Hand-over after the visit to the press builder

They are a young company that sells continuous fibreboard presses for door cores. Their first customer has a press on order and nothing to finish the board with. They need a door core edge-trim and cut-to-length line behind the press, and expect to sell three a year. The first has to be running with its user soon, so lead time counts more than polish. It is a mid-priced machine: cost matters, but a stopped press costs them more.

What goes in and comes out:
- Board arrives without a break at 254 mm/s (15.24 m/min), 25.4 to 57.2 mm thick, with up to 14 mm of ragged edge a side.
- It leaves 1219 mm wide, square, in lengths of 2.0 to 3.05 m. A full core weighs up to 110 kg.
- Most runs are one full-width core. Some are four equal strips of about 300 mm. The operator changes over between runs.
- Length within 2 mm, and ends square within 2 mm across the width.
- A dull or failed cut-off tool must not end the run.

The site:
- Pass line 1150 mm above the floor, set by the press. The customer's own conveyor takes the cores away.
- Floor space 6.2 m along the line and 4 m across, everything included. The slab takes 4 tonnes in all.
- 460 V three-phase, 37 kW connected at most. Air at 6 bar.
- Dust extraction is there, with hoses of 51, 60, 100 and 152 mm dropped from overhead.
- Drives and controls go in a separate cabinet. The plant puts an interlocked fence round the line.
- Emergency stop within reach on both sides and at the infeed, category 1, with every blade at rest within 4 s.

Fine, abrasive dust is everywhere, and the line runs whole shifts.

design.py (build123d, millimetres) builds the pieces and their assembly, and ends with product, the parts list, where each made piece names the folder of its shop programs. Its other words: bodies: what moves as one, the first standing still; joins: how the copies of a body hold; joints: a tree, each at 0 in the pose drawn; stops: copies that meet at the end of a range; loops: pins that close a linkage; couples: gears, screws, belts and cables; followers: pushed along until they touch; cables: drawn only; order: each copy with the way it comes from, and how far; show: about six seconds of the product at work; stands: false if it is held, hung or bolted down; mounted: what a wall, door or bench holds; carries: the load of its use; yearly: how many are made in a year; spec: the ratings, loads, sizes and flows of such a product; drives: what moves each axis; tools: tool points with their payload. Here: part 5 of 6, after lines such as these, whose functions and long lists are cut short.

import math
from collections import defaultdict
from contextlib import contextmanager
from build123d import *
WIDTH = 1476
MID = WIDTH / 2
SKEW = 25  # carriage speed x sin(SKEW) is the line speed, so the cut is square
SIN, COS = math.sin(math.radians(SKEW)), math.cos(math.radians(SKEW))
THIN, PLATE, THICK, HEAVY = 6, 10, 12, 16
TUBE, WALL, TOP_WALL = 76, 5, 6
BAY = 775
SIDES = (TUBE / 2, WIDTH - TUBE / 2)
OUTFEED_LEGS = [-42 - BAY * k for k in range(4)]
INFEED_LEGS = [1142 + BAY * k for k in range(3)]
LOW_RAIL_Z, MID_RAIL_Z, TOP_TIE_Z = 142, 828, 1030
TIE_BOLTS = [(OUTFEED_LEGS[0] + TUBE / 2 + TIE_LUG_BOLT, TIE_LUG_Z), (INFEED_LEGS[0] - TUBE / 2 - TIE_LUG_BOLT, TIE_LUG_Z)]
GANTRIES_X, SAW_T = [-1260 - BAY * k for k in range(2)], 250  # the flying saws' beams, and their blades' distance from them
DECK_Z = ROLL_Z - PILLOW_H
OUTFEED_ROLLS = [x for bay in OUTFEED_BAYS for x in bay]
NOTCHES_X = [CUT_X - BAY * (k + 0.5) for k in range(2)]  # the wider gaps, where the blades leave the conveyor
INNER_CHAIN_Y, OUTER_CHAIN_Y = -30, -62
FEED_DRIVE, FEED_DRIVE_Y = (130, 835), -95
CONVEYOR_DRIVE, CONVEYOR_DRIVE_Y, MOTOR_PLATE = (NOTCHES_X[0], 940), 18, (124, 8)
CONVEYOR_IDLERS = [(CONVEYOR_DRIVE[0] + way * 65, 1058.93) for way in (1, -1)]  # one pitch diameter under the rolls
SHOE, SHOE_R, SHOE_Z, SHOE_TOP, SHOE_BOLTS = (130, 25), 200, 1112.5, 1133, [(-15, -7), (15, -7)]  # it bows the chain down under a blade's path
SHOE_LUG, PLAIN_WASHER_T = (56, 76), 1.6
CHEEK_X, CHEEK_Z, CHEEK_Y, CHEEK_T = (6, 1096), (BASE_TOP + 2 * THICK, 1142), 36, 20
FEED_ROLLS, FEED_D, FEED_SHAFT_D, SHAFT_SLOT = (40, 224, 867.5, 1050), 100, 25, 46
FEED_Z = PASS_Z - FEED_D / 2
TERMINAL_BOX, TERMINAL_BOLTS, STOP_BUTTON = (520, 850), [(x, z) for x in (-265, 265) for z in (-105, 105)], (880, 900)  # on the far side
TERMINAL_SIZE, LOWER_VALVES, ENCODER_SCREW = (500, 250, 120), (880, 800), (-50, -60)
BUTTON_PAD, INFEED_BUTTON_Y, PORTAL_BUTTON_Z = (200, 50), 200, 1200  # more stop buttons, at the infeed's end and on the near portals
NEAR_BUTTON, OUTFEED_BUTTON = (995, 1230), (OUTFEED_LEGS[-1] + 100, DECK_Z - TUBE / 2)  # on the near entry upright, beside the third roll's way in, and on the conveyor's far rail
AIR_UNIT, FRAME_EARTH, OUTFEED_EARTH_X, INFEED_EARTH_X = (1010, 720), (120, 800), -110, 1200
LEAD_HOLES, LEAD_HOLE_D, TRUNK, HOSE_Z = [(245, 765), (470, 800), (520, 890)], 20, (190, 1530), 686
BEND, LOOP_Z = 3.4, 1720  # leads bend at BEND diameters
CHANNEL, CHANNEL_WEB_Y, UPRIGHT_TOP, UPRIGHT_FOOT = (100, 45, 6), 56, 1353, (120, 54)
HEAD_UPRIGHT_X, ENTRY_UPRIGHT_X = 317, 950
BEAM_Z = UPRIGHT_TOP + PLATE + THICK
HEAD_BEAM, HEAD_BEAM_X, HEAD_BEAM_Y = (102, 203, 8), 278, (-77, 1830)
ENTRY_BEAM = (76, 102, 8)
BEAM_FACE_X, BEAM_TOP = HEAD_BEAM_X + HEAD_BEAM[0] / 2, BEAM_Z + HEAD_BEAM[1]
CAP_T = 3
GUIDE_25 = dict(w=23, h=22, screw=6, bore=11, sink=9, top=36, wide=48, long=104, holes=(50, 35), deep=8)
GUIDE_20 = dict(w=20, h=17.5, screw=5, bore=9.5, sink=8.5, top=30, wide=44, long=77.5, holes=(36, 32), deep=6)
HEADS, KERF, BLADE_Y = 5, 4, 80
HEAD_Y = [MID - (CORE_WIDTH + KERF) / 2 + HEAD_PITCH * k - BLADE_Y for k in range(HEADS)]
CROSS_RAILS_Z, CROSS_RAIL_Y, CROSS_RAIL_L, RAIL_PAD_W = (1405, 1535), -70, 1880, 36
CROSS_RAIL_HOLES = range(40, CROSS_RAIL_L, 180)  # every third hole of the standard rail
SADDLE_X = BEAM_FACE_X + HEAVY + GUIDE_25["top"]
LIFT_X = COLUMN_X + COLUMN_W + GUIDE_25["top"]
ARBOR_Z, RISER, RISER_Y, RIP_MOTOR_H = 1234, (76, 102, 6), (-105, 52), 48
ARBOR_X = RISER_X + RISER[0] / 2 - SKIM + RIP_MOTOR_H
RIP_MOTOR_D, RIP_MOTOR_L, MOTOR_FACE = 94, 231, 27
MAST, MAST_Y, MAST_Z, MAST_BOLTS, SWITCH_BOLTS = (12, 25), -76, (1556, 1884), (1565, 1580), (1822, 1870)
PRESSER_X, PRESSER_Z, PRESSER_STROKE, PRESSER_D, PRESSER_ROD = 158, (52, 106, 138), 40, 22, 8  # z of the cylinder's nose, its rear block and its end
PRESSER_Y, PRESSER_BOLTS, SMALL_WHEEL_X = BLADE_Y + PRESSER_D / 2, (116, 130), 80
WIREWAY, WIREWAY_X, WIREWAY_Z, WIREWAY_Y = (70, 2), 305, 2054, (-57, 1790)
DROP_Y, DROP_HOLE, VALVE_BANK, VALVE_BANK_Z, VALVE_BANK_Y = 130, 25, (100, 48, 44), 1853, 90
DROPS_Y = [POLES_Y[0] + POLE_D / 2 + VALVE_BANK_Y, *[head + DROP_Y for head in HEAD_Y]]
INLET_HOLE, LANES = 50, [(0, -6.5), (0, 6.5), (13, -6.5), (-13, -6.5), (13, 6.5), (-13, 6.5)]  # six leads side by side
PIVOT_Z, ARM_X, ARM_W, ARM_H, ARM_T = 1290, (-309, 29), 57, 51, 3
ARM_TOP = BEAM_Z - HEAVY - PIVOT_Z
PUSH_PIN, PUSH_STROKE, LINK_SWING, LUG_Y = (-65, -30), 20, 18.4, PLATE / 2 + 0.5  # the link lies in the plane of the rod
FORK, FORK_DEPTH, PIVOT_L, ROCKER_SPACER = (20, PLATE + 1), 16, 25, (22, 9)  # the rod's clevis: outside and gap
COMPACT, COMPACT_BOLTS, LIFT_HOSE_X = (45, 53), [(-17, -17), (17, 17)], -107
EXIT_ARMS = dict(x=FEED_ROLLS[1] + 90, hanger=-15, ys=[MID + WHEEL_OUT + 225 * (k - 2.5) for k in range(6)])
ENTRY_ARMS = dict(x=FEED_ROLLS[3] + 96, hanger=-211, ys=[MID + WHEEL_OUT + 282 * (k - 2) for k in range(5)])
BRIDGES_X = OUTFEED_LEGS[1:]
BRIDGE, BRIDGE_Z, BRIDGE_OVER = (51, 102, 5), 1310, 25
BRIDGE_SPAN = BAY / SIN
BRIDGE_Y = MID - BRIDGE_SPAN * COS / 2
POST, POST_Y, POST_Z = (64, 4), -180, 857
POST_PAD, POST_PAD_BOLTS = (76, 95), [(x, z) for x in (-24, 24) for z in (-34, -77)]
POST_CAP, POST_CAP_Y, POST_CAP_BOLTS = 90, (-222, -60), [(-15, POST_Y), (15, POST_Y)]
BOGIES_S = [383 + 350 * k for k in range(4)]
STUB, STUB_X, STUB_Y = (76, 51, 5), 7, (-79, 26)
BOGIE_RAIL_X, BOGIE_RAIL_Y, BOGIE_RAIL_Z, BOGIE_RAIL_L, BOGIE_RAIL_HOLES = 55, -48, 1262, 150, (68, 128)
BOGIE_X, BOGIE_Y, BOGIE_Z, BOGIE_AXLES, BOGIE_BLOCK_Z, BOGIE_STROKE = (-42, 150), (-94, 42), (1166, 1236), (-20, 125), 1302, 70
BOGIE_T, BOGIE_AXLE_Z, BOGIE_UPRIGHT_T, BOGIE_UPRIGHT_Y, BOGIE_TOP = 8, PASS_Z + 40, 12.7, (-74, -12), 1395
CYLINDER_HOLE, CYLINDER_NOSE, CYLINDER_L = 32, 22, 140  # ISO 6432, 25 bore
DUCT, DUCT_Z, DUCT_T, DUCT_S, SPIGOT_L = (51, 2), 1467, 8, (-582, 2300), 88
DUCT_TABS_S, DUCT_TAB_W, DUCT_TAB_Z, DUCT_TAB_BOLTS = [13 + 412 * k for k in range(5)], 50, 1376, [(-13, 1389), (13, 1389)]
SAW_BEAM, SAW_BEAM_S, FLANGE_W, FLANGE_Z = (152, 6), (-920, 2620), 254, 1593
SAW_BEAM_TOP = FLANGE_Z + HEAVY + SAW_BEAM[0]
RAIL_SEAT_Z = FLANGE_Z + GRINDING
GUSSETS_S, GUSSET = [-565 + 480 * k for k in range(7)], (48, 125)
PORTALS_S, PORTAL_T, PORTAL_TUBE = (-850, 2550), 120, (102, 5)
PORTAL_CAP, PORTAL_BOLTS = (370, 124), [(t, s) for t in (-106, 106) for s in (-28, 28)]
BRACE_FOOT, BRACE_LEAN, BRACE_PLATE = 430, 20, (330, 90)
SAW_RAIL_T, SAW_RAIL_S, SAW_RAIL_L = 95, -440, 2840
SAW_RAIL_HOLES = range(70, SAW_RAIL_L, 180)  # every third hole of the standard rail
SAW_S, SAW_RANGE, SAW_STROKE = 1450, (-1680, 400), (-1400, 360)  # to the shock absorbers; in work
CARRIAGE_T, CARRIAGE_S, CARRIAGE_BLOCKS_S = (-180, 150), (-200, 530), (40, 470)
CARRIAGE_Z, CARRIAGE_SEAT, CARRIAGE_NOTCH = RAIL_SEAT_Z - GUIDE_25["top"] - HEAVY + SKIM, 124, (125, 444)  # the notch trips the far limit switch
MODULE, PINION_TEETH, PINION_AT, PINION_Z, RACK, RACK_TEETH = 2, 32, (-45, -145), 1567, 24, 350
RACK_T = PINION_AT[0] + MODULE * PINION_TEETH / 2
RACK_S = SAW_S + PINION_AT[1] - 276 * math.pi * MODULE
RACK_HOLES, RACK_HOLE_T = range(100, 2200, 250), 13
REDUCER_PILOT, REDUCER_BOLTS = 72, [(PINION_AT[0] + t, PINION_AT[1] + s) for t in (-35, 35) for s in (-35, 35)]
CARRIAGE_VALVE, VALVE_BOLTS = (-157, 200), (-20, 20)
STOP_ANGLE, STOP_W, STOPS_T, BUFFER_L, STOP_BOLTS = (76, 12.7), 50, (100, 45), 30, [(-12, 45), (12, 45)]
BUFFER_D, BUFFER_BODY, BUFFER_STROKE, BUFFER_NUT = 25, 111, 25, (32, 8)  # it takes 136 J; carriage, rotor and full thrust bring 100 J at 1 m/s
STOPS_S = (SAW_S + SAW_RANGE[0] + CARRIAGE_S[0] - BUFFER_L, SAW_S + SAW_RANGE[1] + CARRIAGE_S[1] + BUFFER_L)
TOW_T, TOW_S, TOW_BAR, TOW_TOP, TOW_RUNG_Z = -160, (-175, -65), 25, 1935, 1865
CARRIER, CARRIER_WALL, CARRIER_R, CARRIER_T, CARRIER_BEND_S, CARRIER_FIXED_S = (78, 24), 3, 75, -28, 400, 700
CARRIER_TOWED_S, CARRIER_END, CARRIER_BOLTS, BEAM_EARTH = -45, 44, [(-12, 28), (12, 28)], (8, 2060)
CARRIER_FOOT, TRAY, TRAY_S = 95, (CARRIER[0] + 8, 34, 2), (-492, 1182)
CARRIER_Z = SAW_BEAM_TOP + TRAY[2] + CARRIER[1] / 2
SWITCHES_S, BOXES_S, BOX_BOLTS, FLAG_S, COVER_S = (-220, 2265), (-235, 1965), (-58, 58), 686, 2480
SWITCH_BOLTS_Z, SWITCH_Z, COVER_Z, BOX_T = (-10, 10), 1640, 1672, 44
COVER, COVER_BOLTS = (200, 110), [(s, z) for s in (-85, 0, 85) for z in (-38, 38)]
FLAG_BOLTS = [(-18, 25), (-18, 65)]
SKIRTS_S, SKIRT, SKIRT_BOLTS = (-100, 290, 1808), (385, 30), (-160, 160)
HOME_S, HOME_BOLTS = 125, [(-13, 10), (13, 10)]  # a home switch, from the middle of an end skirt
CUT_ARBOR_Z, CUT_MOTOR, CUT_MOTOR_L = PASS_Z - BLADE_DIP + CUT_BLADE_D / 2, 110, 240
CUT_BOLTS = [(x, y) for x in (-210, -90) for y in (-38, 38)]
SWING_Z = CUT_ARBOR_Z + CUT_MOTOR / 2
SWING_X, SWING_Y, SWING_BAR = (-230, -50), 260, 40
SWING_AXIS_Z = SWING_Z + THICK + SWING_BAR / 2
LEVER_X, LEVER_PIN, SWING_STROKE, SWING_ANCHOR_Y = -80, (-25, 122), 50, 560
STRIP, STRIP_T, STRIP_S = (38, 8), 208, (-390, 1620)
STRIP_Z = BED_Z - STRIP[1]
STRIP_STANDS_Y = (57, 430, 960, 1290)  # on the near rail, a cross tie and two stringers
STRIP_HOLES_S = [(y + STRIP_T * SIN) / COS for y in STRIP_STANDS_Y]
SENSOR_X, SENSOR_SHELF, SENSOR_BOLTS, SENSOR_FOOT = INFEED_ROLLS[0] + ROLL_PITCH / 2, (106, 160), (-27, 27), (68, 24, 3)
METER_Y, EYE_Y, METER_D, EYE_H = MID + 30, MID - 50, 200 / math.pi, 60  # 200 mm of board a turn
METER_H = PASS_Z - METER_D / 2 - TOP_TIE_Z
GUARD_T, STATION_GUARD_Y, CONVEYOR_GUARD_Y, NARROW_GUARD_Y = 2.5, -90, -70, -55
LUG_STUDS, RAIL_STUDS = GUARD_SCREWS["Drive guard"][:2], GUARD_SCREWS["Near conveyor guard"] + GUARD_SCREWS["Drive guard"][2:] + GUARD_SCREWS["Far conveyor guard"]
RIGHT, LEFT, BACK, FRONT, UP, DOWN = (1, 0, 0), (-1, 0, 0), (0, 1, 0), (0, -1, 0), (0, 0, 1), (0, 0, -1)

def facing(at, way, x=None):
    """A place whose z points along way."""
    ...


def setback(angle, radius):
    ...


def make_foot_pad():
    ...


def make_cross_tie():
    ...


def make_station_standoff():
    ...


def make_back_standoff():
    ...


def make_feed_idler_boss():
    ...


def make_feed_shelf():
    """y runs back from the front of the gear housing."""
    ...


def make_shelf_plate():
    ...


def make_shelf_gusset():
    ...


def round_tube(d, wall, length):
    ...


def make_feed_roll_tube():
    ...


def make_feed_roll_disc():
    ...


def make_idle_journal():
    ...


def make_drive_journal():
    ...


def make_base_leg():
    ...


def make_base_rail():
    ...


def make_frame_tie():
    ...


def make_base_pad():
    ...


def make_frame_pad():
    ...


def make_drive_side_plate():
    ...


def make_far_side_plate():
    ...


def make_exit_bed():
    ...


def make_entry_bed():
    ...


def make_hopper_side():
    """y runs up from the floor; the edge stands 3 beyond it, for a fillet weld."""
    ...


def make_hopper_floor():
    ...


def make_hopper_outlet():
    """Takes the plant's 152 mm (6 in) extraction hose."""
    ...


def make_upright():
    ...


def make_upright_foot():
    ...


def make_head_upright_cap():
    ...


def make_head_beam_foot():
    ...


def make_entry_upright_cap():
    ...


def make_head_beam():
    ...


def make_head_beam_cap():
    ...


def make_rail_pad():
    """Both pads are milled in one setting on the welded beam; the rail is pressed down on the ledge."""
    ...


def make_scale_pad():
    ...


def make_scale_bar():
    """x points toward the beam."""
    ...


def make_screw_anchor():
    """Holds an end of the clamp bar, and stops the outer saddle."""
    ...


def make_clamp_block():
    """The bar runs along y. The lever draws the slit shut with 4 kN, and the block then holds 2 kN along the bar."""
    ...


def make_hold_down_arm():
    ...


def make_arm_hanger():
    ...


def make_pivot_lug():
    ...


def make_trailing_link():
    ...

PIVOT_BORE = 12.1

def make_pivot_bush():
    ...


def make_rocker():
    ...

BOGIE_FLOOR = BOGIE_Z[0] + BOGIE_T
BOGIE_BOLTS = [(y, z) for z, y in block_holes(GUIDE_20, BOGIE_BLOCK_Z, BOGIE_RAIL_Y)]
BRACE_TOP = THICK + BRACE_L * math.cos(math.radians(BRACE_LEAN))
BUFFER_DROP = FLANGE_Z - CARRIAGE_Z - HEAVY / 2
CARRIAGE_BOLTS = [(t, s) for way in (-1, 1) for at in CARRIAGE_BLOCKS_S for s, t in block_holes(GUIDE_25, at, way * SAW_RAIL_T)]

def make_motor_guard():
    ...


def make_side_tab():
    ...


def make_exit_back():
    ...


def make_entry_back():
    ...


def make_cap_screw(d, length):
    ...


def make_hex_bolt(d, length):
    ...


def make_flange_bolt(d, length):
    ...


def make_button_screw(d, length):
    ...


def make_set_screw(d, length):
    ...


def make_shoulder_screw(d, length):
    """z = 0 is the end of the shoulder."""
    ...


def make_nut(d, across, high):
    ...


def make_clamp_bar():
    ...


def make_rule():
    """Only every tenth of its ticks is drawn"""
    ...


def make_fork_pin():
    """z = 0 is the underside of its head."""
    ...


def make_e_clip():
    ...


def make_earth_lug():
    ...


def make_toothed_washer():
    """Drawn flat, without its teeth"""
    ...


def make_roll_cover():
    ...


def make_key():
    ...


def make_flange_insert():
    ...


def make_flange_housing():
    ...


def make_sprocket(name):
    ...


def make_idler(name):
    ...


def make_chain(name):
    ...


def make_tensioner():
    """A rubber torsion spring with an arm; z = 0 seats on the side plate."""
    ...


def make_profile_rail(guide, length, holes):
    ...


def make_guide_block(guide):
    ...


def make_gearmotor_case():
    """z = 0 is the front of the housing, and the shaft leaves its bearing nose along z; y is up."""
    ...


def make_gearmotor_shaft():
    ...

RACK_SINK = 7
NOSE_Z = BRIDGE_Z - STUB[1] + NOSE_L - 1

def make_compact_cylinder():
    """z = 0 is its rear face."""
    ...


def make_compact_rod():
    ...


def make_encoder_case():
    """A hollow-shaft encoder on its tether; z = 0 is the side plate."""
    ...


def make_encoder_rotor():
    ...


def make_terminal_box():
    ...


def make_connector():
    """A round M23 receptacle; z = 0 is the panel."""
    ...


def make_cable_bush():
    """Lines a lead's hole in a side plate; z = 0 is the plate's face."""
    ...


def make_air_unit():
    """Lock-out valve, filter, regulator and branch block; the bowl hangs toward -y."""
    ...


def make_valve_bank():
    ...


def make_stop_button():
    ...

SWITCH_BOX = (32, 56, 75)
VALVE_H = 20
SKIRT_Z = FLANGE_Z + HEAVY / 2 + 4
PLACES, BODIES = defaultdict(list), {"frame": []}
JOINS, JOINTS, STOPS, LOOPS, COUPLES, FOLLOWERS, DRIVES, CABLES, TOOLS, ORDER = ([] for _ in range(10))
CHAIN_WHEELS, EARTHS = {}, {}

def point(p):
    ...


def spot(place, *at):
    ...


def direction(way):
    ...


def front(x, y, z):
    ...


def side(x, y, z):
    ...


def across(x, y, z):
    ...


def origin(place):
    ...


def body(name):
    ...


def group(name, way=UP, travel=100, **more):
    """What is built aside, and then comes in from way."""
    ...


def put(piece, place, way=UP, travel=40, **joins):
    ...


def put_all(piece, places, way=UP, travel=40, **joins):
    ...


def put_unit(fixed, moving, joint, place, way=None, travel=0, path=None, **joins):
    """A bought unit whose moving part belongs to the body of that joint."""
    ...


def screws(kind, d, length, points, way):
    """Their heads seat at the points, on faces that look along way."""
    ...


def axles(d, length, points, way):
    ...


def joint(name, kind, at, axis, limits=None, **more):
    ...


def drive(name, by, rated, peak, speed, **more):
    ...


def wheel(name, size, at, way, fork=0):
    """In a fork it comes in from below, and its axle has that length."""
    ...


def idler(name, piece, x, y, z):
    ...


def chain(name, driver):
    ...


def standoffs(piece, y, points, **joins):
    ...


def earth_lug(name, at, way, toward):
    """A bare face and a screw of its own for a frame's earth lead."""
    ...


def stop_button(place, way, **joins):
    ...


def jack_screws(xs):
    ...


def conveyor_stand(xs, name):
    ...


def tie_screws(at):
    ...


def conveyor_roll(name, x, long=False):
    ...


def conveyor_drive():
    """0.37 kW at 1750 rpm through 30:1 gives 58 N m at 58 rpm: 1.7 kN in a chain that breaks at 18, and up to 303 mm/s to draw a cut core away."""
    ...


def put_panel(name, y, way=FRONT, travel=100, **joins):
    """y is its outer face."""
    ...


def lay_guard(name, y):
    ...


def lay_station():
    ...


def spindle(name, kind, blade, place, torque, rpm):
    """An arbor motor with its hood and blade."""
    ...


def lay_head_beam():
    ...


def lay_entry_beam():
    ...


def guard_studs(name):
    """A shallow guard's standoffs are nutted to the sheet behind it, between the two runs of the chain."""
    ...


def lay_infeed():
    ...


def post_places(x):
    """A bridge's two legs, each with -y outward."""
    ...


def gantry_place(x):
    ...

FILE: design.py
def lay_conveyor():
    with group("conveyor stand", LEFT):
        legs, rails, tops, ties = conveyor_stand(OUTFEED_LEGS, "Outfeed")
        for k, gantry in enumerate(GANTRIES_X):
            stringers = put_all("Bay rail", [side(OUTFEED_LEGS[k + 1] + TUBE / 2, y, TOP_TIE_Z) for y in STRIP_STANDS_Y[2:]], UP, 100, weld=ties[k:k + 2])
            with origin(gantry_place(gantry)):
                put("Strip stand", Pos(STRIP_T, STRIP_HOLES_S[0], DECK_Z), weld=tops[0])
                for s, below in zip(STRIP_HOLES_S[1:], [ties[k + 1], *stringers]):
                    put("Middle strip stand", Pos(STRIP_T, s, TOP_TIE_Z + TUBE / 2), weld=below)
        for x in BRIDGES_X:
            for place, leg in zip(post_places(x), (legs[x, SIDES[0]], legs[x + BAY, SIDES[1]])):
                with origin(place):
                    put("Post pad", front(0, 0, POST_Z), FRONT, weld=leg)
                    put("Jack lug", Pos(0, 0, POST_Z - POST_PAD[1] - 2 * PLATE), FRONT, weld=leg)
        put("Motor plate", front(CONVEYOR_DRIVE[0], CONVEYOR_DRIVE_Y, CONVEYOR_DRIVE[1]), FRONT, weld=[rails[2, SIDES[0], MID_RAIL_Z], tops[0]])
        for (x, _), bay in zip(LUG_STUDS, (2, 1)):
            put("Guard lug", front(x, HEAVY, MID_RAIL_Z + TUBE / 2), FRONT, weld=rails[bay, SIDES[0], MID_RAIL_Z])
        standoffs("Conveyor idler boss", 0, CONVEYOR_IDLERS, weld=tops[0])
        standoffs("Shoe lug", 0, [(x, SHOE_TOP) for x in NOTCHES_X], weld=tops[0])
        put_panel("Conveyor back", -GUARD_T, weld=tops[0])
        stop_button(across(OUTFEED_BUTTON[0], WIDTH, OUTFEED_BUTTON[1]), BACK, weld=tops[1])
        standoffs("Conveyor standoff", -GUARD_T, LUG_STUDS + RAIL_STUDS)
        standoffs("Chain shoe", -HEAVY, [(x, SHOE_TOP) for x in NOTCHES_X])
        holes = [(x + dx, SHOE_TOP + dz) for x in NOTCHES_X for dx, dz in SHOE_BOLTS]
        standoffs("Shoe washer", -HEAVY - SHOE[1], holes)
        screws("Button screw", 6, 40, [(x, -HEAVY - SHOE[1] - PLAIN_WASHER_T, z) for x, z in holes], FRONT)
        earth_lug("conveyor", (OUTFEED_EARTH_X, WIDTH, DECK_Z - TUBE / 2), BACK, RIGHT)
        jack_screws(OUTFEED_LEGS)
    tie_screws(TIE_BOLTS[0])
    conveyor_drive()
    for k, (x, z) in enumerate(CONVEYOR_IDLERS, 1):
        idler(f"conveyor idler {k}", "Conveyor idler", x, INNER_CHAIN_Y, z)
    for k, x in enumerate(OUTFEED_ROLLS, 1):
        conveyor_roll(f"conveyor roll {k}", x)
    chain("Conveyor chain", CONVEYOR_DRIVE)
    guard_studs("Tail guard")


def lay_strips():
    for gantry in GANTRIES_X:
        with origin(gantry_place(gantry)):
            put("Lifting strip", front(STRIP_T, STRIP_S[1], STRIP_Z))
            screws("Countersunk screw", 5, 16, [(STRIP_T, s, STRIP_Z + STRIP[1]) for s in STRIP_HOLES_S], UP)


def lay_bogie(name):
    joint(name, "slide", (BOGIE_RAIL_X, BOGIE_RAIL_Y, BOGIE_BLOCK_Z), UP, [0, BOGIE_STROKE])
    drive(name, put_unit("Bogie cylinder", "Bogie rod", name, Pos(0, 0, NOSE_Z), UP, 260), 247, 295, 50)
    put("Nose nut", facing((0, 0, NOSE_Z - PLATE), DOWN), DOWN, 120)
    put("Bogie rail", facing((BOGIE_RAIL_X, BOGIE_RAIL_Y, BOGIE_RAIL_Z), UP, FRONT), RIGHT)
    screws("Cap screw", 5, 16, [(BOGIE_RAIL_X + GUIDE_20["h"] - GUIDE_20["sink"], BOGIE_RAIL_Y, BOGIE_RAIL_Z + z) for z in BOGIE_RAIL_HOLES], RIGHT)
    x = BOGIE_RAIL_X + GUIDE_20["top"]
    with body(name):
        put("Bogie block", facing((BOGIE_RAIL_X, BOGIE_RAIL_Y, BOGIE_BLOCK_Z), UP, FRONT), UP, 160)
        with group(name, DOWN, 240):
            channel = put("Bogie channel", Pos(0, 0, BOGIE_Z[0]))
            upright = put("Bogie upright", side(x, 0, BOGIE_FLOOR), UP, 80, weld=channel)
            put("Bogie gusset", front(x, BOGIE_UPRIGHT_Y[0] + THIN, BOGIE_FLOOR), UP, 230, weld=[channel, upright])
            for end, (axle, (y, way)) in zip("abcd", [(a, b) for a in BOGIE_AXLES for b in zip(BOGIE_Y, (FRONT, BACK))]):
                wheel(f"{name} wheel {end}", "Bogie", (axle, y, BOGIE_AXLE_Z), way)
        screws("Cap screw", 5, 18, [(x + BOGIE_UPRIGHT_T, y, z) for y, z in BOGIE_BOLTS], RIGHT)
        put("Rod nut", facing((0, 0, BOGIE_Z[0]), DOWN), DOWN, 15)


def bridge_place(x):
    return Location((x, BRIDGE_Y, 0), (0, 0, -SKEW))


def lay_bridge(name, x, ducted):
    cap_z = BRIDGE_Z - 2 * PLATE
    for place, end in zip(post_places(x), ("near", "far")):
        with origin(place):
            with group(f"{name} {end} post", FRONT):
                back = put("Post back", front(0, -THICK, POST_Z))
                shelf = put("Post shelf", Pos(0, POST_Y, POST_Z - PLATE), FRONT, weld=back)
                put("Post gusset", facing((-THIN / 2, -2 * THICK, POST_Z - PLATE), RIGHT, FRONT), DOWN, 100, weld=[back, shelf])
                post = put("Post", Pos(0, POST_Y, POST_Z), weld=shelf)
                put("Post cap", Pos(0, POST_Y, cap_z), weld=post)
            screws("Cap screw", 10, 22, [(dx, -2 * THICK, POST_Z + dz) for dx, dz in POST_PAD_BOLTS], FRONT)
            screws("Hex bolt", 10, 35, [(0, -1.5 * THICK, POST_Z - POST_PAD[1] - 35)], DOWN)
    bogies = [Pos(x + s * SIN, BRIDGE_Y + s * COS, 0) for s in BOGIES_S]
    with group(name, UP, 200):
        tube = put("Bridge tube", bridge_place(x) * across(0, 0, BRIDGE_Z + BRIDGE[1] / 2))
        put_all("Bridge foot", [place * Pos(0, POST_Y, cap_z + PLATE) for place in post_places(x)], DOWN, weld=tube)
        with origin(bridge_place(x)):
            for s, way in ((-BRIDGE_OVER, FRONT), (BRIDGE_SPAN + BRIDGE_OVER, BACK)):
                put("Bridge cap", facing((0, s, BRIDGE_Z + BRIDGE[1] / 2), way), way, weld=tube)
        for place in bogies:
            with origin(place):
                stub = put("Cylinder stub", across(STUB_X, 0, BRIDGE_Z - STUB[1] / 2), DOWN, weld=tube)
                put("Nose boss", Pos(STUB_X, 0, NOSE_Z - PLATE), BACK, 60, weld=stub)
                put("Rail plate", side(BOGIE_RAIL_X - PLATE, BOGIE_RAIL_Y, BOGIE_RAIL_Z), RIGHT, weld=stub)
        for k, place in enumerate(bogies, 1):
            with origin(place):
                lay_bogie(f"{name} bogie {k}")
    screws("Cap screw", 10, 22, [spot(place, dx, y, BRIDGE_Z) for place in post_places(x) for dx, y in POST_CAP_BOLTS], UP)
    if ducted:
        with origin(bridge_place(x)):
            with group(name + " duct"):
                duct = put("Dust duct", across(DUCT_T, 0, DUCT_Z))
                put("Duct cap", across(DUCT_T, DUCT_S[1], DUCT_Z), BACK, weld=duct)
                collar = put("Duct collar", front(DUCT_T, DUCT_S[0], DUCT_Z), FRONT, weld=duct)
                put("Duct spigot", front(DUCT_T, DUCT_S[0] - CAP_T, DUCT_Z), FRONT, weld=collar)
                put_all("Duct tab", [side(BRIDGE[0] / 2, s, DUCT_TAB_Z) for s in DUCT_TABS_S], DOWN, weld=duct)
            screws("Button screw", 5, 12, [(BRIDGE[0] / 2 + THIN, tab + s, z) for tab in DUCT_TABS_S for s, z in DUCT_TAB_BOLTS], RIGHT)


SAW_PLACE = Location((SAW_T, 0, 0), (0, 0, SKEW))  # on the carriage, square to the line


def lay_swing(name):
    pin = (LEVER_X, SWING_Y + LEVER_PIN[0], SWING_AXIS_Z + LEVER_PIN[1])
    anchor = (LEVER_X, SWING_ANCHOR_Y, pin[2])
    swing = joint(name + " swing", "hinge", (LEVER_X, SWING_Y, SWING_AXIS_Z), LEFT)
    with body(swing), group(swing, DOWN, 220):
        arm = put("Swing plate", Pos(0, 0, SWING_Z))
        bar = put("Swing bar", side(SWING_X[0], SWING_Y, SWING_AXIS_Z), weld=arm)
        put("Swing lever", side(LEVER_X, SWING_Y, SWING_AXIS_Z), weld=bar)
        with group(name + " motor", None, path=[[0, 0, -10], direction((350, 0, 0))]):
            spindle(name + " spindle", "Saw", "Saw blade", side(0, 0, CUT_ARBOR_Z), 11.7, 4500)
        screws("Cap screw", 8, 25, [(x, y, SWING_Z + THICK) for x, y in CUT_BOLTS], UP)
    for x, way in zip(SWING_X, (LEFT, RIGHT)):
        with body(swing):
            axles(16, 20, [(x, SWING_Y, SWING_AXIS_Z)], way)
    with body(joint(name + " cylinder", "hinge", anchor, LEFT)):
        lift = joint(name + " lift", "slide", pin, BACK, [0, SWING_STROKE])
        cylinder = put_unit("Swing cylinder", "Swing rod", lift, facing((LEVER_X - 10, *anchor[1:]), BACK), path=[[-40, 0, 0], [0, 0, -30], [0, 400, 0]])
        drive(lift, cylinder, 1680, 1870, 85)
    LOOPS.append({"between": [lift, swing], "at": point(pin), "axis": direction(LEFT)})
    axles(16, 20, [anchor], LEFT)
    with body(swing):
        axles(16, 20, [pin], LEFT)


def lay_carriage(name, rack):
    top = CARRIAGE_Z + HEAVY
    with group(name + " carriage", DOWN, 420):
        plate = put("Carriage plate", Pos(0, 0, CARRIAGE_Z))
        posts = put_all("Tow post", [Pos(TOW_T, s, top) for s in TOW_S], weld=plate)
        put("Tow rung", across(TOW_T, TOW_S[0] + TOW_BAR / 2, TOW_RUNG_Z), LEFT, weld=posts)
        with origin(SAW_PLACE):
            put("Cylinder lug", side(LEVER_X, SWING_ANCHOR_Y, SWING_AXIS_Z + LEVER_PIN[1]), DOWN, weld=plate)
            faces = (SWING_X[0] - 3.5, SWING_X[1] + 3.5)
            hangers = put_all("Swing hanger", [side(x, SWING_Y, SWING_AXIS_Z) for x in (faces[0] - HEAVY, faces[1])], DOWN, weld=plate)
            for x, way, hanger in zip(faces, (RIGHT, LEFT), hangers):
                put("Flanged bush", facing((x, SWING_Y, SWING_AXIS_Z), way), way, press=hanger)
        pinion = joint(name + " pinion", "hinge", (*PINION_AT, PINION_Z), DOWN)
        servo = put_unit("Servo case", "Traverse pinion", pinion, Pos(*PINION_AT, CARRIAGE_Z), DOWN, 60)
        screws("Cap screw", 6, 25, [(t, s, top) for t, s in REDUCER_BOLTS], UP)
        put("Solenoid valve", Pos(*CARRIAGE_VALVE, CARRIAGE_Z - VALVE_H), DOWN)
        screws("Cap screw", 4, 30, [(CARRIAGE_VALVE[0], CARRIAGE_VALVE[1] + s, CARRIAGE_Z - VALVE_H) for s in VALVE_BOLTS], DOWN)
    # 4.8 N m x 10 x 0.9 on a pitch radius of 32 is 1350 N; 3000 rpm is 1005 mm/s.
    drive(name, servo, 1350, 4000, 1000, brake=True)
    COUPLES.append({"follows": pinion, "drive": name, "ratio": 360 / (math.pi * MODULE * PINION_TEETH), "between": [servo[1], rack]})
    screws("Cap screw", 6, 22, [(t, s, CARRIAGE_Z) for t, s in CARRIAGE_BOLTS], DOWN)
    put("Tow arm", Pos(0, 0, TOW_TOP))
    screws("Cap screw", 6, 16, [(TOW_T, s, TOW_TOP + THIN) for s in TOW_S], UP)
    with origin(SAW_PLACE):
        lay_swing(name)
    return plate


def carrier_end(s, z):
    end = put("Carrier end", Pos(CARRIER_T, s, z))
    screws("Button screw", 5, 12, [(CARRIER_T + t, s + along, z + CARRIER_WALL) for t, along in CARRIER_BOLTS], UP)
    return end


def lay_carrier(name):
    """The bend rolls along the tray, half as far as the carriage runs."""
    carrier_end(CARRIER_FIXED_S, SAW_BEAM_TOP + TRAY[2])
    centre = (CARRIER_T, CARRIER_BEND_S, CARRIER_Z + CARRIER_R)
    with body(joint(name + " carrier", "slide", centre, BACK)):
        put("Carrier bend", side(*centre))
    with body(name):
        carrier_end(SAW_S + CARRIER_TOWED_S, TOW_TOP + THIN)
    COUPLES.append({"follows": name + " carrier", "drive": name, "ratio": 0.5, "cable": True})


def lay_gantry(name):
    half, deck = SAW_BEAM[0] / 2, FLANGE_Z + HEAVY
    for s, end, turn in zip(PORTALS_S, ("near", "far"), (0, 180)):
        with origin(Location((0, s, 0), (0, 0, turn))), group(f"{name} {end} portal", FRONT, 300):
            floor = put("Floor plate", Location())
            columns = put_all("Portal column", [Pos(way * PORTAL_T, 0, THICK) for way in (-1, 1)], weld=floor)
            braces = put_all("Portal brace", [Pos(way * PORTAL_T, BRACE_FOOT, THICK) * Rot(0, 0, -90) * Rot(0, BRACE_LEAN, 0) for way in (-1, 1)], BACK, 400, weld=floor)
            put("Brace plate", Pos(0, PORTAL_TUBE[0] / 2, BRACE_TOP), BACK, 100, weld=columns + braces)
            put("Portal cap", Pos(0, 0, FLANGE_Z - THICK), weld=columns)
            if end == "near":
                stop_button(front(0, -PORTAL_TUBE[0] / 2, PORTAL_BUTTON_Z), FRONT, weld=columns)
    with group(name + " beam", UP, 500):
        flange = put("Beam flange", across(0, 0, FLANGE_Z + HEAVY / 2))
        beam = put("Saw beam", across(0, 0, deck + half), weld=flange)
        for s, way in zip(SAW_BEAM_S, (FRONT, BACK)):
            put("Saw beam cap", facing((0, s, deck + half), way), way, weld=beam)
        put_all("Beam gusset", [p for s in GUSSETS_S for p in (front(half, s + THIN / 2, deck), across(-half, s - THIN / 2, deck))], UP, 170, weld=[flange, beam])
        put("Carrier tray", facing((CARRIER_T, 0, SAW_BEAM_TOP), UP, BACK), weld=beam)
        put_all("Saw rail", [facing((way * SAW_RAIL_T, SAW_RAIL_S, RAIL_SEAT_Z), BACK) for way in (-1, 1)], DOWN)
        screws("Cap screw", 6, 25, [(way * SAW_RAIL_T, SAW_RAIL_S + s, RAIL_SEAT_Z - GUIDE_25["h"] + GUIDE_25["sink"]) for way in (-1, 1) for s in SAW_RAIL_HOLES], DOWN)
        rack = put("Rack", Pos(RACK_T, RACK_S, RAIL_SEAT_Z - RACK), DOWN)
        screws("Cap screw", 6, 30, [(RACK_T + RACK_HOLE_T, RACK_S + s, RAIL_SEAT_Z - RACK + RACK_SINK) for s in RACK_HOLES], DOWN)
        with body(joint(name, "slide", (0, SAW_S, CARRIAGE_Z), BACK, list(SAW_RANGE))), origin(Pos(0, SAW_S, 0)):
            for s in CARRIAGE_BLOCKS_S:
                put_all("Guide block", [facing((way * SAW_RAIL_T, s, RAIL_SEAT_Z), BACK) for way in (-1, 1)], BACK, 1250 - s)
            plate = lay_carriage(name, rack)
        for at, s, way in zip(STOPS_T, STOPS_S, (-1, 1)):
            put("Stop angle", facing((at, s, FLANGE_Z), (-way, 0, 0), (0, way, 0)), DOWN)
            screws("Cap screw", 8, 25, [(at + t, s + way * out, FLANGE_Z - STOP_ANGLE[1]) for t, out in STOP_BOLTS], DOWN)
        put("Beam cover", side(half, COVER_S, COVER_Z), RIGHT)
        put("Sensor flag", side(half, FLAG_S, deck + 4), RIGHT)
        put_all("Rail skirt", [side(FLANGE_W / 2, s, SKIRT_Z) for s in SKIRTS_S], RIGHT)
        screws("Button screw", 5, 12, [*[(half + CAP_T, COVER_S + s, COVER_Z + z) for s, z in COVER_BOLTS], *[(half + CAP_T, FLAG_S + s, deck + 4 + z) for s, z in FLAG_BOLTS],
                                       *[(FLANGE_W / 2 + CAP_T, skirt + s, FLANGE_Z + HEAVY / 2) for skirt in SKIRTS_S for s in SKIRT_BOLTS]], RIGHT)
        put_all("Limit switch", [side(half, s, SWITCH_Z) for s in SWITCHES_S], UP, 200)
        screws("Cap screw", 4, 30, [(half + VALVE_H, s, SWITCH_Z + z) for s in SWITCHES_S for z in SWITCH_BOLTS_Z], RIGHT)
        homes = [side(FLANGE_W / 2 + CAP_T, s + HOME_S, SKIRT_Z) for s in SKIRTS_S[::2]]
        put_all("Home switch", homes, RIGHT)
        screws("Cap screw", 4, 20, [spot(place, *bolt, HEAVY) for place in homes for bolt in HOME_BOLTS], RIGHT)
        put_all("Junction box", [facing((BOX_T, s, SAW_BEAM_TOP), UP, BACK) for s in BOXES_S])
        screws("Button screw", 5, 12, [(BOX_T, box + s, SAW_BEAM_TOP + 3) for box in BOXES_S for s in BOX_BOLTS], UP)
        earth_lug(name, (*BEAM_EARTH, SAW_BEAM_TOP), UP, BACK)
    screws("Hex bolt", 12, 30, [(t, portal + s, deck) for portal in PORTALS_S for t, s in PORTAL_BOLTS], UP)
    for t, s, way, end in zip(STOPS_T, STOPS_S, (BACK, FRONT), SAW_RANGE):
        with origin(facing((t, s, FLANGE_Z - BUFFER_DROP), way)):
            STOPS.append({"joint": name, "at": end, "between": [plate, put("Buffer", Location(), UP, BUFFER_BODY)]})
            put("Buffer nut", Pos(0, 0, -STOP_ANGLE[1] - BUFFER_NUT[1]), DOWN, BUFFER_BODY)
    lay_carrier(name)


def lay_line():
    lay_station()
    lay_head_beam()
    lay_entry_beam()
    lay_infeed()
    lay_conveyor()
    for y, names in ((STATION_GUARD_Y, ("Tall", "Long")), (CONVEYOR_GUARD_Y, ("Near conveyor", "Drive", "Far conveyor")), (NARROW_GUARD_Y, ("Tail", "Infeed"))):
        for name in names:
            lay_guard(name + " guard", y)
    lay_strips()
    for k, x in reversed(list(enumerate(BRIDGES_X, 1))):
        lay_bridge(f"bridge {k}", x, ducted=k <= len(GANTRIES_X))
    for k, x in enumerate(GANTRIES_X, 1):
        with origin(gantry_place(x)):
            lay_gantry(f"saw {k}")
    lay_cables()


# ---------------------------------------------------------------- cables and hoses
LEAD, HOSE, EARTH = "black rubber", "black plastic hose", "green and yellow plastic"


def cable(d, *runs, finish=LEAD):
    """Each run is a body and the corners that the lead follows on it; between the runs it hangs free."""
    # Ties, clips, hose fittings and the glands of bought units are left off
    through = []
    for on, *corners in runs:
        spots = [Vector(*corner) for corner in corners]
        ways = [(b - a).normalized() for a, b in zip(spots, spots[1:])]
        marks = [(spots[0], ways[0])]
        for corner, before, after in zip(spots[1:], ways, ways[1:]):
            back = setback(before.get_angle(after), BEND * d)
            marks += [(corner - before * back, before), (corner + after * back, after)]
        through += [[on, point(at), direction(way)] for at, way in [*marks, (spots[-1], ways[-1])]]
    CABLES.append({"d": d, "finish": finish, "through": through})


def tied(d, *corners, finish=LEAD):
    cable(d, ("frame", *corners), finish=finish)


def hose(d, *corners):
    tied(d, *corners, finish=HOSE)


def bundle(corners, offsets):
    """The corners of leads that run side by side, from their offsets at the first corner."""
    spots, runs = [Vector(*corner) for corner in corners], []
    ways = [(b - a).normalized() for a, b in zip(spots, spots[1:])]
    for offset in map(Vector, offsets):
        runs.append([])
        for at, before, after in zip(spots, ways[:1] + ways, ways + ways[-1:]):
            offset -= before * (offset.dot(before + after) / before.dot(before + after))
            runs[-1].append(tuple(at + offset))
    return runs


FAR_FACE, UPPER_BANK_X = WIDTH - CHEEK_Y, WIREWAY_X - 25
BANK_END, BANK_TOP = VALVE_BANK[0] / 2 - 1, VALVE_BANK[1] / 2 - 1
PRESSER_MAINS_X, PRESSER_MAINS_Z = (WIREWAY_X - 22, WIREWAY_X - 31), WIREWAY_Z - WIREWAY[0] / 2 - 5


def trunk_lead(k):
    """The corners of the lead that runs unbroken from the terminal box, along the wireway, to above its drop."""
    (x, z), behind, over = TERMINAL_BOX, WIREWAY_Y[1] + 100, BEAM_TOP + 35
    route = [(WIREWAY_X, DROPS_Y[k] + 200, WIREWAY_Z), (WIREWAY_X, behind, WIREWAY_Z), (WIREWAY_X, behind, over), (TRUNK[0], behind, over), (*TRUNK, over),
             (*TRUNK, z + 40), (x - TERMINAL_SIZE[0] / 2 + 1, TRUNK[1], z + 40)]
    aside, up = LANES[-1 - k]
    return [*reversed(bundle(route, [(aside, 0, up)])[0]), *[(WIREWAY_X, DROPS_Y[k] + y, WIREWAY_Z + up) for y in (100, 0)]]


def wire_station():
    (x, z), far, (w, h, _) = TERMINAL_BOX, FAR_FACE, TERMINAL_SIZE
    left, right, top = x - w / 2 + 1, x + w / 2 - 1, z + h / 2 - 1
    (x0, z0), (x1, z1), (x2, z2) = LEAD_HOLES
    tied(10, (x0, FEED_DRIVE_Y - 178, FEED_DRIVE[1] - 25), (x0, FEED_DRIVE_Y - 130, FEED_DRIVE[1] - 25), (x0, FEED_DRIVE_Y - 50, z0), (x0, 150, z0), (x1, far - 150, z1), (x1, far, z1))
    mx, mz, tie, under = CONVEYOR_DRIVE[0] - 90, CONVEYOR_DRIVE[1] - 15, OUTFEED_LEGS[1], TOP_TIE_Z - TUBE / 2 - 6
    tied(10, (mx, CONVEYOR_DRIVE_Y + 230, mz), (mx, 450, mz), (tie, 520, under), (tie, far - 110, under), (100, far - 110, under), (x2, far - 110, z2), (x2, far, z2))
    tied(6, (FEED_ROLLS[2], far + 61, FEED_Z - 35), (FEED_ROLLS[2], far + 61, top + 50), (right - 30, far + 61, top + 50), (right - 30, far + 61, top))
    tied(8, (STOP_BUTTON[0] - 35, far + 25, STOP_BUTTON[1]), (right, far + 25, STOP_BUTTON[1]))
    # The near button's lead crosses on top of the entry beam; the conveyor's runs along its far rail
    (bx, bz), by, deck = NEAR_BUTTON, CHANNEL_WEB_Y - CHANNEL[1] - PLATE - 25, BEAM_Z + ENTRY_BEAM[1] + 5
    tied(6, (bx + 20, by, bz + 35), (bx + 20, by, deck), (ENTRY_UPRIGHT_X, 80, deck), (ENTRY_UPRIGHT_X, far + 65, deck), (ENTRY_UPRIGHT_X, far + 65, top - 19),
         (right, far + 65, top - 19))
    bx, by, bz = OUTFEED_BUTTON[0], WIDTH + PLATE + 25, OUTFEED_BUTTON[1] + 14
    tied(6, (bx + 35, by, bz), (bx + 110, by, bz), (bx + 190, far + 41, bz), (left + 60, far + 41, bz), (left + 60, far + 41, top))
    tied(12, (LOWER_VALVES[0] - BANK_END, far + 20, LOWER_VALVES[1]), (right, far + 20, LOWER_VALVES[1]))
    lug, y, high = EARTHS["station"]
    tied(7, (lug, y, high), (lug + 20, y, high), (lug + 60, far + 25, high), (left, far + 25, high), finish=EARTH)
    for (lug, y, high), gland in ((EARTHS["conveyor"], left + 30), (EARTHS["infeed"], right - 60)):
        tied(7, (lug, y, high), (gland, y, high), (gland, y, top), finish=EARTH)
    end, meter = INFEED_LEGS[-1] + TUBE / 2 + PLATE + 30, TOP_TIE_Z + METER_H
    starts = ([(SENSOR_X, METER_Y + 30, meter), (SENSOR_X, METER_Y + 70, meter), (SENSOR_X, METER_Y + 70, under)],
              [(SENSOR_X, EYE_Y - 9, TOP_TIE_Z + 20), (SENSOR_X, EYE_Y - 60, TOP_TIE_Z + 20), (SENSOR_X + 10, EYE_Y - 60, under)],
              [(end, INFEED_BUTTON_Y, TOP_TIE_Z - 35), (end, INFEED_BUTTON_Y, under - 15), (INFEED_LEGS[-1], MID, under), (INFEED_LEGS[-1], far - 60, under), (SENSOR_X + 20, far - 60, under)])
    for k, start in enumerate(starts):
        lane, y = start[-1][0], far + 65 + 20 * k
        tied(6, *start, (lane, y, under), (lane, y, z + 15), (right, y, z + 15))
    y, bank = DROPS_Y[0], UPPER_BANK_X
    tied(10, *trunk_lead(0), (WIREWAY_X, y, WIREWAY_Z - 85), (bank, y, VALVE_BANK_Z + 60), (bank, y, VALVE_BANK_Z + BANK_TOP))


def pipe_station():
    """Each cylinder has two hoses: the first of a pair presses, the second lifts."""
    (ax, az), (vx, vz), far, y, bank = AIR_UNIT, LOWER_VALVES, FAR_FACE, DROPS_Y[0], UPPER_BANK_X
    hose(10, (ax + 10, far + 36, az + BANK_TOP), (ax + 10, far + 36, vz), (vx + BANK_END, far + 36, vz))
    rise, over, deck = (TRUNK[0] + 28, TRUNK[1] + 16), TERMINAL_BOX[1] + 140, BEAM_TOP + 6
    hose(10, (ax + 34, far + 25, az + BANK_TOP), (ax + 34, far + 25, over), (rise[0], far + 25, over), (*rise, over), (*rise, deck + 30), (bank - 14, WIDTH, deck),
         (bank - 14, y + 36, deck), (bank - 14, y + 36, VALVE_BANK_Z - BANK_TOP))
    floor, header = PIVOT_Z + ARM_TOP - ARM_T, BEAM_Z + 32
    for k in range(2):
        x, port = HEAD_BEAM_X - HEAD_BEAM[0] / 2 - 8 - 12 * k, y - 20 * k
        hose(10, (bank, port, VALVE_BANK_Z - BANK_TOP), (bank, port, BEAM_TOP + 18), (x, port + 40, BEAM_TOP + 18), (x, port + 40, header), (x, EXIT_ARMS["ys"][-1], header))
        x = PRESSER_MAINS_X[k]
        hose(8, (x, y + 28, VALVE_BANK_Z + BANK_TOP), (x, y + 28, PRESSER_MAINS_Z), (x, DROPS_Y[-1] + 60, PRESSER_MAINS_Z))
        x, z = ENTRY_UPRIGHT_X + ENTRY_BEAM[0] / 2 + 6 + 12 * k, vz + 12 - 12 * k
        hose(10, (vx + BANK_END, far + 16, z), (x, far + 16, z), (x, far + 16, vz + 100), (x, far + 80, vz + 220), (x, far + 80, header - 14 * k), (x, ENTRY_ARMS["ys"][0], header - 14 * k))
    for arms in (EXIT_ARMS, ENTRY_ARMS):
        port, hole, nose = arms["x"] + PUSH_PIN[0], arms["x"] + LIFT_HOSE_X, floor - COMPACT[1] + 8
        for y in arms["ys"]:
            lift = (port - COMPACT[0] / 2, y, nose), (hole, y, nose)
            if arms is EXIT_ARMS:
                hose(4, (port, y, floor), (port, y, floor + 15), (hole + 12, y, floor + 15), (hole + 12, y, header))
                hose(4, *lift, (hole, y, header))
            else:
                hose(8, (port, y, floor), (port, y, header), (x - 12, y, header))
                hose(4, *lift, (hole, y, header - 14), (x, y, header - 14))

def wire_head(name, trunk):
    lift, box_x, box_z = name + " depth", SADDLE_X - MAST[0] - SWITCH_BOX[0] / 2, MAST_Z[1] - SWITCH_BOX[2]
    x, y, z = LIFT_X + THICK + 20, BLADE_Y - MOTOR_FACE - RIP_MOTOR_L + 50, ARBOR_Z + 62
    cable(10, ("frame", *trunk, (WIREWAY_X, DROP_Y, WIREWAY_Z - 70)),
          (name, (WIREWAY_X + 22, 50, LOOP_Z + 60), (WIREWAY_X + 26, 40, LOOP_Z), (box_x, MAST_Y + 14, LOOP_Z), (box_x, MAST_Y + 14, box_z)))
    cable(10, (name, (box_x, MAST_Y - 14, box_z), (box_x, MAST_Y - 14, box_z - 70), (box_x + 10, y, box_z - 110), (box_x + 46, y, box_z - 150)),
          (lift, (x, y, z + 140), (x, y, z), (ARBOR_X - 22, y, z)))
    for k, main in enumerate(PRESSER_MAINS_X):
        lane, port, high = 18 - 8 * k, ARBOR_X + PRESSER_X, ARBOR_Z + PRESSER_Z[0] + 40 - 33 * k
        cable(6, ("frame", (main, DROP_Y + 60 - 10 * k, PRESSER_MAINS_Z), (main, DROP_Y + 60 - 10 * k, WIREWAY_Z - 70)),
              (name, (box_x - 14, lane + 82, LOOP_Z), (box_x + 6, lane + 42, LOOP_Z - 50), (box_x + 56, lane + 22, LOOP_Z - 70)),
              (lift, (x, lane, z + 240), (x, lane, z + 6), (ARBOR_X + 70, lane, z - 14), (port, lane, high), (port, PRESSER_Y - PRESSER_D / 2 + 1, high)), finish=HOSE)


def pipe_bridge(k, x):
    place, top, (vx, vz) = bridge_place(x), BRIDGE_Z + BRIDGE[1] + 5, LOWER_VALVES
    for n, lane in enumerate((20, -20)):
        port, y, z, end = vx + 14 * (2 * k + n - 2.5), WIDTH + 6, HOSE_Z + 24 - 9 * (2 * k + n), BRIDGE_SPAN - 50 + 12 * n
        foot = spot(place, 70, end, z)
        hose(8, (port, WIDTH - 16, vz - BANK_TOP), (port, WIDTH - 16, z), (port - 200, y, z), (foot[0] + 100, y, z), foot, (*foot[:2], top),
             spot(place, lane, end - 30, top), spot(place, lane, BOGIES_S[0] + 70, top))
    for s in BOGIES_S:
        hose(4, *[spot(place, *p) for p in ((0, s, NOSE_Z + CYLINDER_L), (0, s, top + 19), (20, s + 30, top + 19), (20, s + 70, top))])
        port = [spot(Pos(spot(place, 0, s, 0)), *p) for p in ((0, 15, NOSE_Z + 9), (0, 30, NOSE_Z + 9), (-28, 30, NOSE_Z + 9), (-28, 30, top + 12))]
        hose(4, *port, spot(place, -20, s + 70, top))


def wire_switches():
    """On a saw's beam; only these small leads meet in the junction boxes."""
    edge, top, home, button = SAW_BEAM[0] / 2, SAW_BEAM_TOP + 15, FLANGE_W / 2 + CAP_T + HEAVY / 2, SAW_BEAM_S[0] - 25
    tied(8, (BOX_T + 14, BOXES_S[0] + 49, top - 5), (BOX_T + 14, BOXES_S[1] - 49, top - 5))
    for box, s, skirt in zip(BOXES_S, SWITCHES_S, SKIRTS_S[::2]):
        out, back = box - 20, box + 20
        tied(6, (BOX_T + 27, out, top), (edge + 24, out, top), (edge + 24, out, top - 45), (edge + 10, s, SWITCH_Z + 55), (edge + 10, s, SWITCH_Z + 26))
        tied(4, (BOX_T + 27, back, top), (edge + 24, back, top), (home, back, SKIRT_Z + 50), (home, skirt + HOME_S, SKIRT_Z + 50), (home, skirt + HOME_S, SKIRT_Z + 20))
    tied(6, (0, button, PORTAL_BUTTON_Z + 35), (0, button, top - 5), (BOX_T - 14, button + 200, top - 5), (BOX_T - 14, BOXES_S[0] - 49, top - 5))


def wire_gantry(k, x):
    name, place, (gland, bottom), y, z = f"saw {k + 1}", gantry_place(x), (TERMINAL_BOX[0] - 60 * k, TERMINAL_BOX[1] - TERMINAL_SIZE[1] / 2 + 1), WIDTH + 44, 38
    level, drop, riser, back = bottom - 150 + 50 * k, 50 - 50 * k, (PORTAL_T + 95, PORTALS_S[1] + 10), place.inverse()
    route = [(CARRIER_T, riser[1] - 120, CARRIER_Z), (CARRIER_T, riser[1], CARRIER_Z), (*riser, CARRIER_Z), (*riser, z), (riser[0] + 130, riser[1] - 330, z),
             *[spot(back, *p) for p in ((drop, y + 175, z), (drop, y, z + 40), (drop, y, level), (gland, y, level), (gland, y, bottom))]]
    servo, saw, earth, air, signals, valve = (run[::-1] for run in bundle(route, [(aside, 0, up) for aside, up in LANES]))
    outlet = (AIR_UNIT[0] + 26, AIR_UNIT[1] - 10 + 20 * k)
    air[:1] = [spot(back, outlet[0], at, outlet[1]) for at in (FAR_FACE + VALVE_BANK[2], y + 10)]
    high, bend = TOW_TOP + THIN + CARRIER[1] / 2, CARRIER_R / math.cos(math.pi / 16)
    turn = [(CARRIER_BEND_S - bend * math.sin(a), CARRIER_Z + CARRIER_R - bend * math.cos(a)) for a in (math.pi * (n + 0.5) / 8 for n in range(8))]

    def carried(run, lane, n, out, *rest):
        """The runs of a lead through its lane of the carrier and down the tow mast; rest is on the carriage."""
        t, edge, loop, s = CARRIER_T + lane, CARRIAGE_T[0] - out, CARRIER_TOWED_S + 75 + 15 * n, TOW_S[1] + 15 * n
        mast = [(t, CARRIER_TOWED_S, high), (t, loop, high), (edge, loop, high), (edge, s, high), (edge, s, rest[0][2]), *rest]
        return (("frame", *run, (run[-1][0], BOXES_S[1] - 100, run[-1][2]), (t, TRAY_S[1] + 100, CARRIER_Z), (t, CARRIER_FIXED_S, CARRIER_Z)),
                (name + " carrier", *[(t, *p) for p in ((CARRIER_BEND_S, CARRIER_Z), *turn, (CARRIER_BEND_S, CARRIER_Z + 2 * CARRIER_R))]),
                (name, *[spot(Pos(0, SAW_S, 0), *p) for p in mast]))

    def on_saw(*corners):
        return [spot(Pos(0, SAW_S, 0) * SAW_PLACE, *p) for p in corners]
    with origin(place):
        wire_switches()
        tied(7, *earth, spot(Pos(EARTHS[name]), 0, 60, 0), EARTHS[name], finish=EARTH)
        tied(8, *signals, *[(BOX_T + 14, BOXES_S[1] + s, CARRIER_Z) for s in (200, 49)])
        for lane in (-1, 0, 1):
            t = CARRIER_T + CARRIER[1] * lane
            for ends in ((("frame", CARRIER_FIXED_S, CARRIER_Z), CARRIER_Z), ((name, SAW_S + CARRIER_TOWED_S, high), CARRIER_Z + 2 * CARRIER_R)):
                through = [[on, point((t, s, at)), direction(FRONT)] for on, s, at in (ends[0], (name + " carrier", CARRIER_BEND_S, ends[1]))]
                CABLES.append({"d": CARRIER[1], "finish": "black plastic chain", "through": through})
        (t, s), servo_s, servo_z, valve_z = CARRIAGE_VALVE, PINION_AT[1] - 150, CARRIAGE_Z - 58, CARRIAGE_Z - VALVE_H / 2
        cable(8, *carried(air, -30, 0, 8, (t + 10, s - 120, valve_z), (t + 10, s - 30, valve_z)), finish=HOSE)
        cable(8, *carried(valve, -20, 1, 8, (t - 10, s - 120, valve_z), (t - 10, s - 30, valve_z)))
        cable(12, *carried(servo, 0, 2, 24, (CARRIAGE_T[0] - 24, servo_s, servo_z), (PINION_AT[0] - 48, servo_s, servo_z)))
        over, box_y, pin_z = SWING_Z + THICK + 16, -CUT_MOTOR / 2 - 20, SWING_AXIS_Z + LEVER_PIN[1]
        cable(12, *carried(saw, 24, 3, 38, *[spot(SAW_PLACE, x, SWING_Y + y, SWING_AXIS_Z + 75) for x, y in ((-330, 130), (-155, 130), (-155, 30))]),
              (name + " swing", *on_saw((-155, 110, over), (-155, box_y, over), (-155, box_y, CUT_ARBOR_Z + 40))))
        # The cylinder's two hoses, the rod lock's, and the lead of the cylinder's switches
        for d, port, reach, along, r in ((8, -14, 125, 40, 34), (8, 4, 103, 158, 34), (6, 14, 88, 178, 20), (4, -5, 114, 100, 34)):
            cable(d, (name, *[(t + port + aside, SAW_S + s + on, valve_z) for aside, on in ((0, 60), (0, reach), (30, reach))]),
                  (name + " cylinder", *on_saw(*[(LEVER_X - 10 - out, SWING_ANCHOR_Y - along, pin_z) for out in (60, r)])), finish=HOSE if d > 4 else LEAD)


def lay_cables():
    wire_station()
    pipe_station()
    for k, y in enumerate(HEAD_Y, 1):
        with origin(Pos(0, y, 0)):
            wire_head(f"head {k}", [spot(Pos(0, -y, 0), *corner) for corner in trunk_lead(k)])
    for k, x in enumerate(BRIDGES_X):
        pipe_bridge(k, x)
    for k, x in enumerate(GANTRIES_X):
        wire_gantry(k, x)


def copies(piece, shape):
    return [place * shape for place in PLACES[piece]]


lay_line()

if __name__ == "__main__":
    assembly = Compound(children=[
        *copies("Base leg", make_base_leg()),  # Base leg
        *copies("Foot pad", make_foot_pad()),  # Foot pad
        *copies("Base rail", make_base_rail()),  # Base rail
        *copies("Cross tie", make_cross_tie()),  # Cross tie
        *copies("Base pad", make_base_pad()),  # Base pad
        *copies("Lock nut", make_nut(12, 18, 10.8)),  # Lock nut
        *copies("Hex bolt M12x45", make_hex_bolt(12, 45)),  # Hex bolt M12x45
        *copies("Drive side plate", make_drive_side_plate()),  # Drive side plate
        *copies("Frame tie", make_frame_tie()),  # Frame tie
        *copies("Exit bed", make_exit_bed()),  # Exit bed
        *copies("Entry bed", make_entry_bed()),  # Entry bed
        *copies("Far side plate", make_far_side_plate()),  # Far side plate
        *copies("Frame pad", make_frame_pad()),  # Frame pad
        *copies("Upright foot", make_upright_foot()),  # Upright foot
        *copies("Upright", make_upright()),  # Upright
        *copies("Head upright cap", make_head_upright_cap()),  # Head upright cap
        *copies("Entry upright cap", make_entry_upright_cap()),  # Entry upright cap
        *copies("Feed idler boss", make_feed_idler_boss()),  # Feed idler boss
        *copies("Station standoff", make_station_standoff()),  # Station standoff
        *copies("Back standoff", make_back_standoff()),  # Back standoff
        *copies("Cable bush", make_cable_bush()),  # Cable bush
        *copies("Hopper floor", make_hopper_floor()),  # Hopper floor
        *copies("Hopper outlet", make_hopper_outlet()),  # Hopper outlet
        *copies("Hopper side", make_hopper_side()),  # Hopper side
        *copies("Hex bolt M12x25", make_hex_bolt(12, 25)),  # Hex bolt M12x25
        *copies("Set screw M10x40", make_set_screw(10, 40)),  # Set screw M10x40
        *copies("Shelf plate", make_shelf_plate()),  # Shelf plate
        *copies("Feed shelf", make_feed_shelf()),  # Feed shelf
        *copies("Shelf gusset", make_shelf_gusset()),  # Shelf gusset
        *copies("Hex bolt M10x25", make_hex_bolt(10, 25)),  # Hex bolt M10x25
        *copies("Feed roll tube", make_feed_roll_tube()),  # Feed roll tube
        *copies("Drive journal", make_drive_journal()),  # Drive journal
        *copies("Feed roll disc", make_feed_roll_disc()),  # Feed roll disc
        *copies("Idle journal", make_idle_journal()),  # Idle journal
        *copies("Roll cover", make_roll_cover()),  # Roll cover
        *copies("Flange housing", make_flange_housing()),  # Flange housing
        *copies("Flange insert", make_flange_insert()),  # Flange insert
        *copies("Flange bolt M14x30", make_flange_bolt(14, 30)),  # Flange bolt M14x30
        *copies("Hex bolt M12x30", make_hex_bolt(12, 30)),  # Hex bolt M12x30
        *copies("Exit back", make_exit_back()),  # Exit back
        *copies("Entry back", make_entry_back()),  # Entry back
        *copies("Button screw M5x12", make_button_screw(5, 12)),  # Button screw M5x12
        *copies("Key", make_key()),  # Key
        *copies("Feed sprocket", make_sprocket("Feed sprocket")),  # Feed sprocket
        *copies("Set screw M6x12", make_set_screw(6, 12)),  # Set screw M6x12
        *copies("Drive sprocket", make_sprocket("Drive sprocket")),  # Drive sprocket
        *copies("Motor guard", make_motor_guard()),  # Motor guard
        *copies("Side tab", make_side_tab()),  # Side tab
        *copies("Gearmotor case", make_gearmotor_case()),  # Gearmotor case
        *copies("Gearmotor shaft", make_gearmotor_shaft()),  # Gearmotor shaft
        *copies("Cap screw M8x25", make_cap_screw(8, 25)),  # Cap screw M8x25
        *copies("Tensioner", make_tensioner()),  # Tensioner
        *copies("Hex bolt M10x35", make_hex_bolt(10, 35)),  # Hex bolt M10x35
        *copies("Feed idler", make_idler("Feed idler")),  # Feed idler
        *copies("Shoulder screw 16x20", make_shoulder_screw(16, 20)),  # Shoulder screw 16x20
        *copies("Motor chain", make_chain("Motor chain")),  # Motor chain
        *copies("Long chain", make_chain("Long chain")),  # Long chain
        *copies("Entry chain", make_chain("Entry chain")),  # Entry chain
        *copies("Encoder case", make_encoder_case()),  # Encoder case
        *copies("Encoder rotor", make_encoder_rotor()),  # Encoder rotor
        *copies("Terminal box", make_terminal_box()),  # Terminal box
        *copies("Cap screw M6x16", make_cap_screw(6, 16)),  # Cap screw M6x16
        *copies("Stop button", make_stop_button()),  # Stop button
        *copies("Valve bank", make_valve_bank()),  # Valve bank
        *copies("Air unit", make_air_unit()),  # Air unit
        *copies("Supply connector", make_connector()),  # Supply connector
        *copies("Signal connector", make_connector()),  # Signal connector
        *copies("Earth lug", make_earth_lug()),  # Earth lug
        *copies("Toothed washer", make_toothed_washer()),  # Toothed washer
        *copies("Cap screw M6x12", make_cap_screw(6, 12)),  # Cap screw M6x12
        *copies("Head beam", make_head_beam()),  # Head beam
        *copies("Head beam cap", make_head_beam_cap()),  # Head beam cap
        *copies("Head beam foot", make_head_beam_foot()),  # Head beam foot
        *copies("Rail pad", make_rail_pad()),  # Rail pad
        *copies("Scale pad", make_scale_pad()),  # Scale pad
        *copies("Cross rail", make_profile_rail(GUIDE_25, CROSS_RAIL_L, CROSS_RAIL_HOLES)),  # Cross rail
        *copies("Cap screw M6x25", make_cap_screw(6, 25)),  # Cap screw M6x25
        *copies("Guide block", make_guide_block(GUIDE_25)),  # Guide block
        *copies("Clamp bar", make_clamp_bar()),  # Clamp bar
        *copies("Clamp block", make_clamp_block()),  # Clamp block
        *copies("Screw anchor", make_screw_anchor()),  # Screw anchor
        *copies("Cap screw M8x80", make_cap_screw(8, 80)),  # Cap screw M8x80
        *copies("Cap screw M10x35", make_cap_screw(10, 35)),  # Cap screw M10x35
        *copies("Scale bar", make_scale_bar()),  # Scale bar
        *copies("Rule", make_rule()),  # Rule
        *copies("Hold-down arm", make_hold_down_arm()),  # Hold-down arm
        *copies("Arm hanger", make_arm_hanger()),  # Arm hanger
        *copies("Pivot lug", make_pivot_lug()),  # Pivot lug
        *copies("Compact cylinder", make_compact_cylinder()),  # Compact cylinder
        *copies("Compact rod", make_compact_rod()),  # Compact rod
        *copies("Trailing link", make_trailing_link()),  # Trailing link
        *copies("Pivot bush", make_pivot_bush()),  # Pivot bush
        *copies("Shoulder screw 12x25", make_shoulder_screw(12, PIVOT_L)),  # Shoulder screw 12x25
        *copies("Fork pin", make_fork_pin()),  # Fork pin
        *copies("E-clip", make_e_clip()),  # E-clip
        *copies("Rocker spacer", round_tube(ROCKER_SPACER[0], (ROCKER_SPACER[0] - PIVOT_BORE) / 2, ROCKER_SPACER[1])),  # Rocker spacer
        *copies("Rocker", make_rocker()),  # Rocker
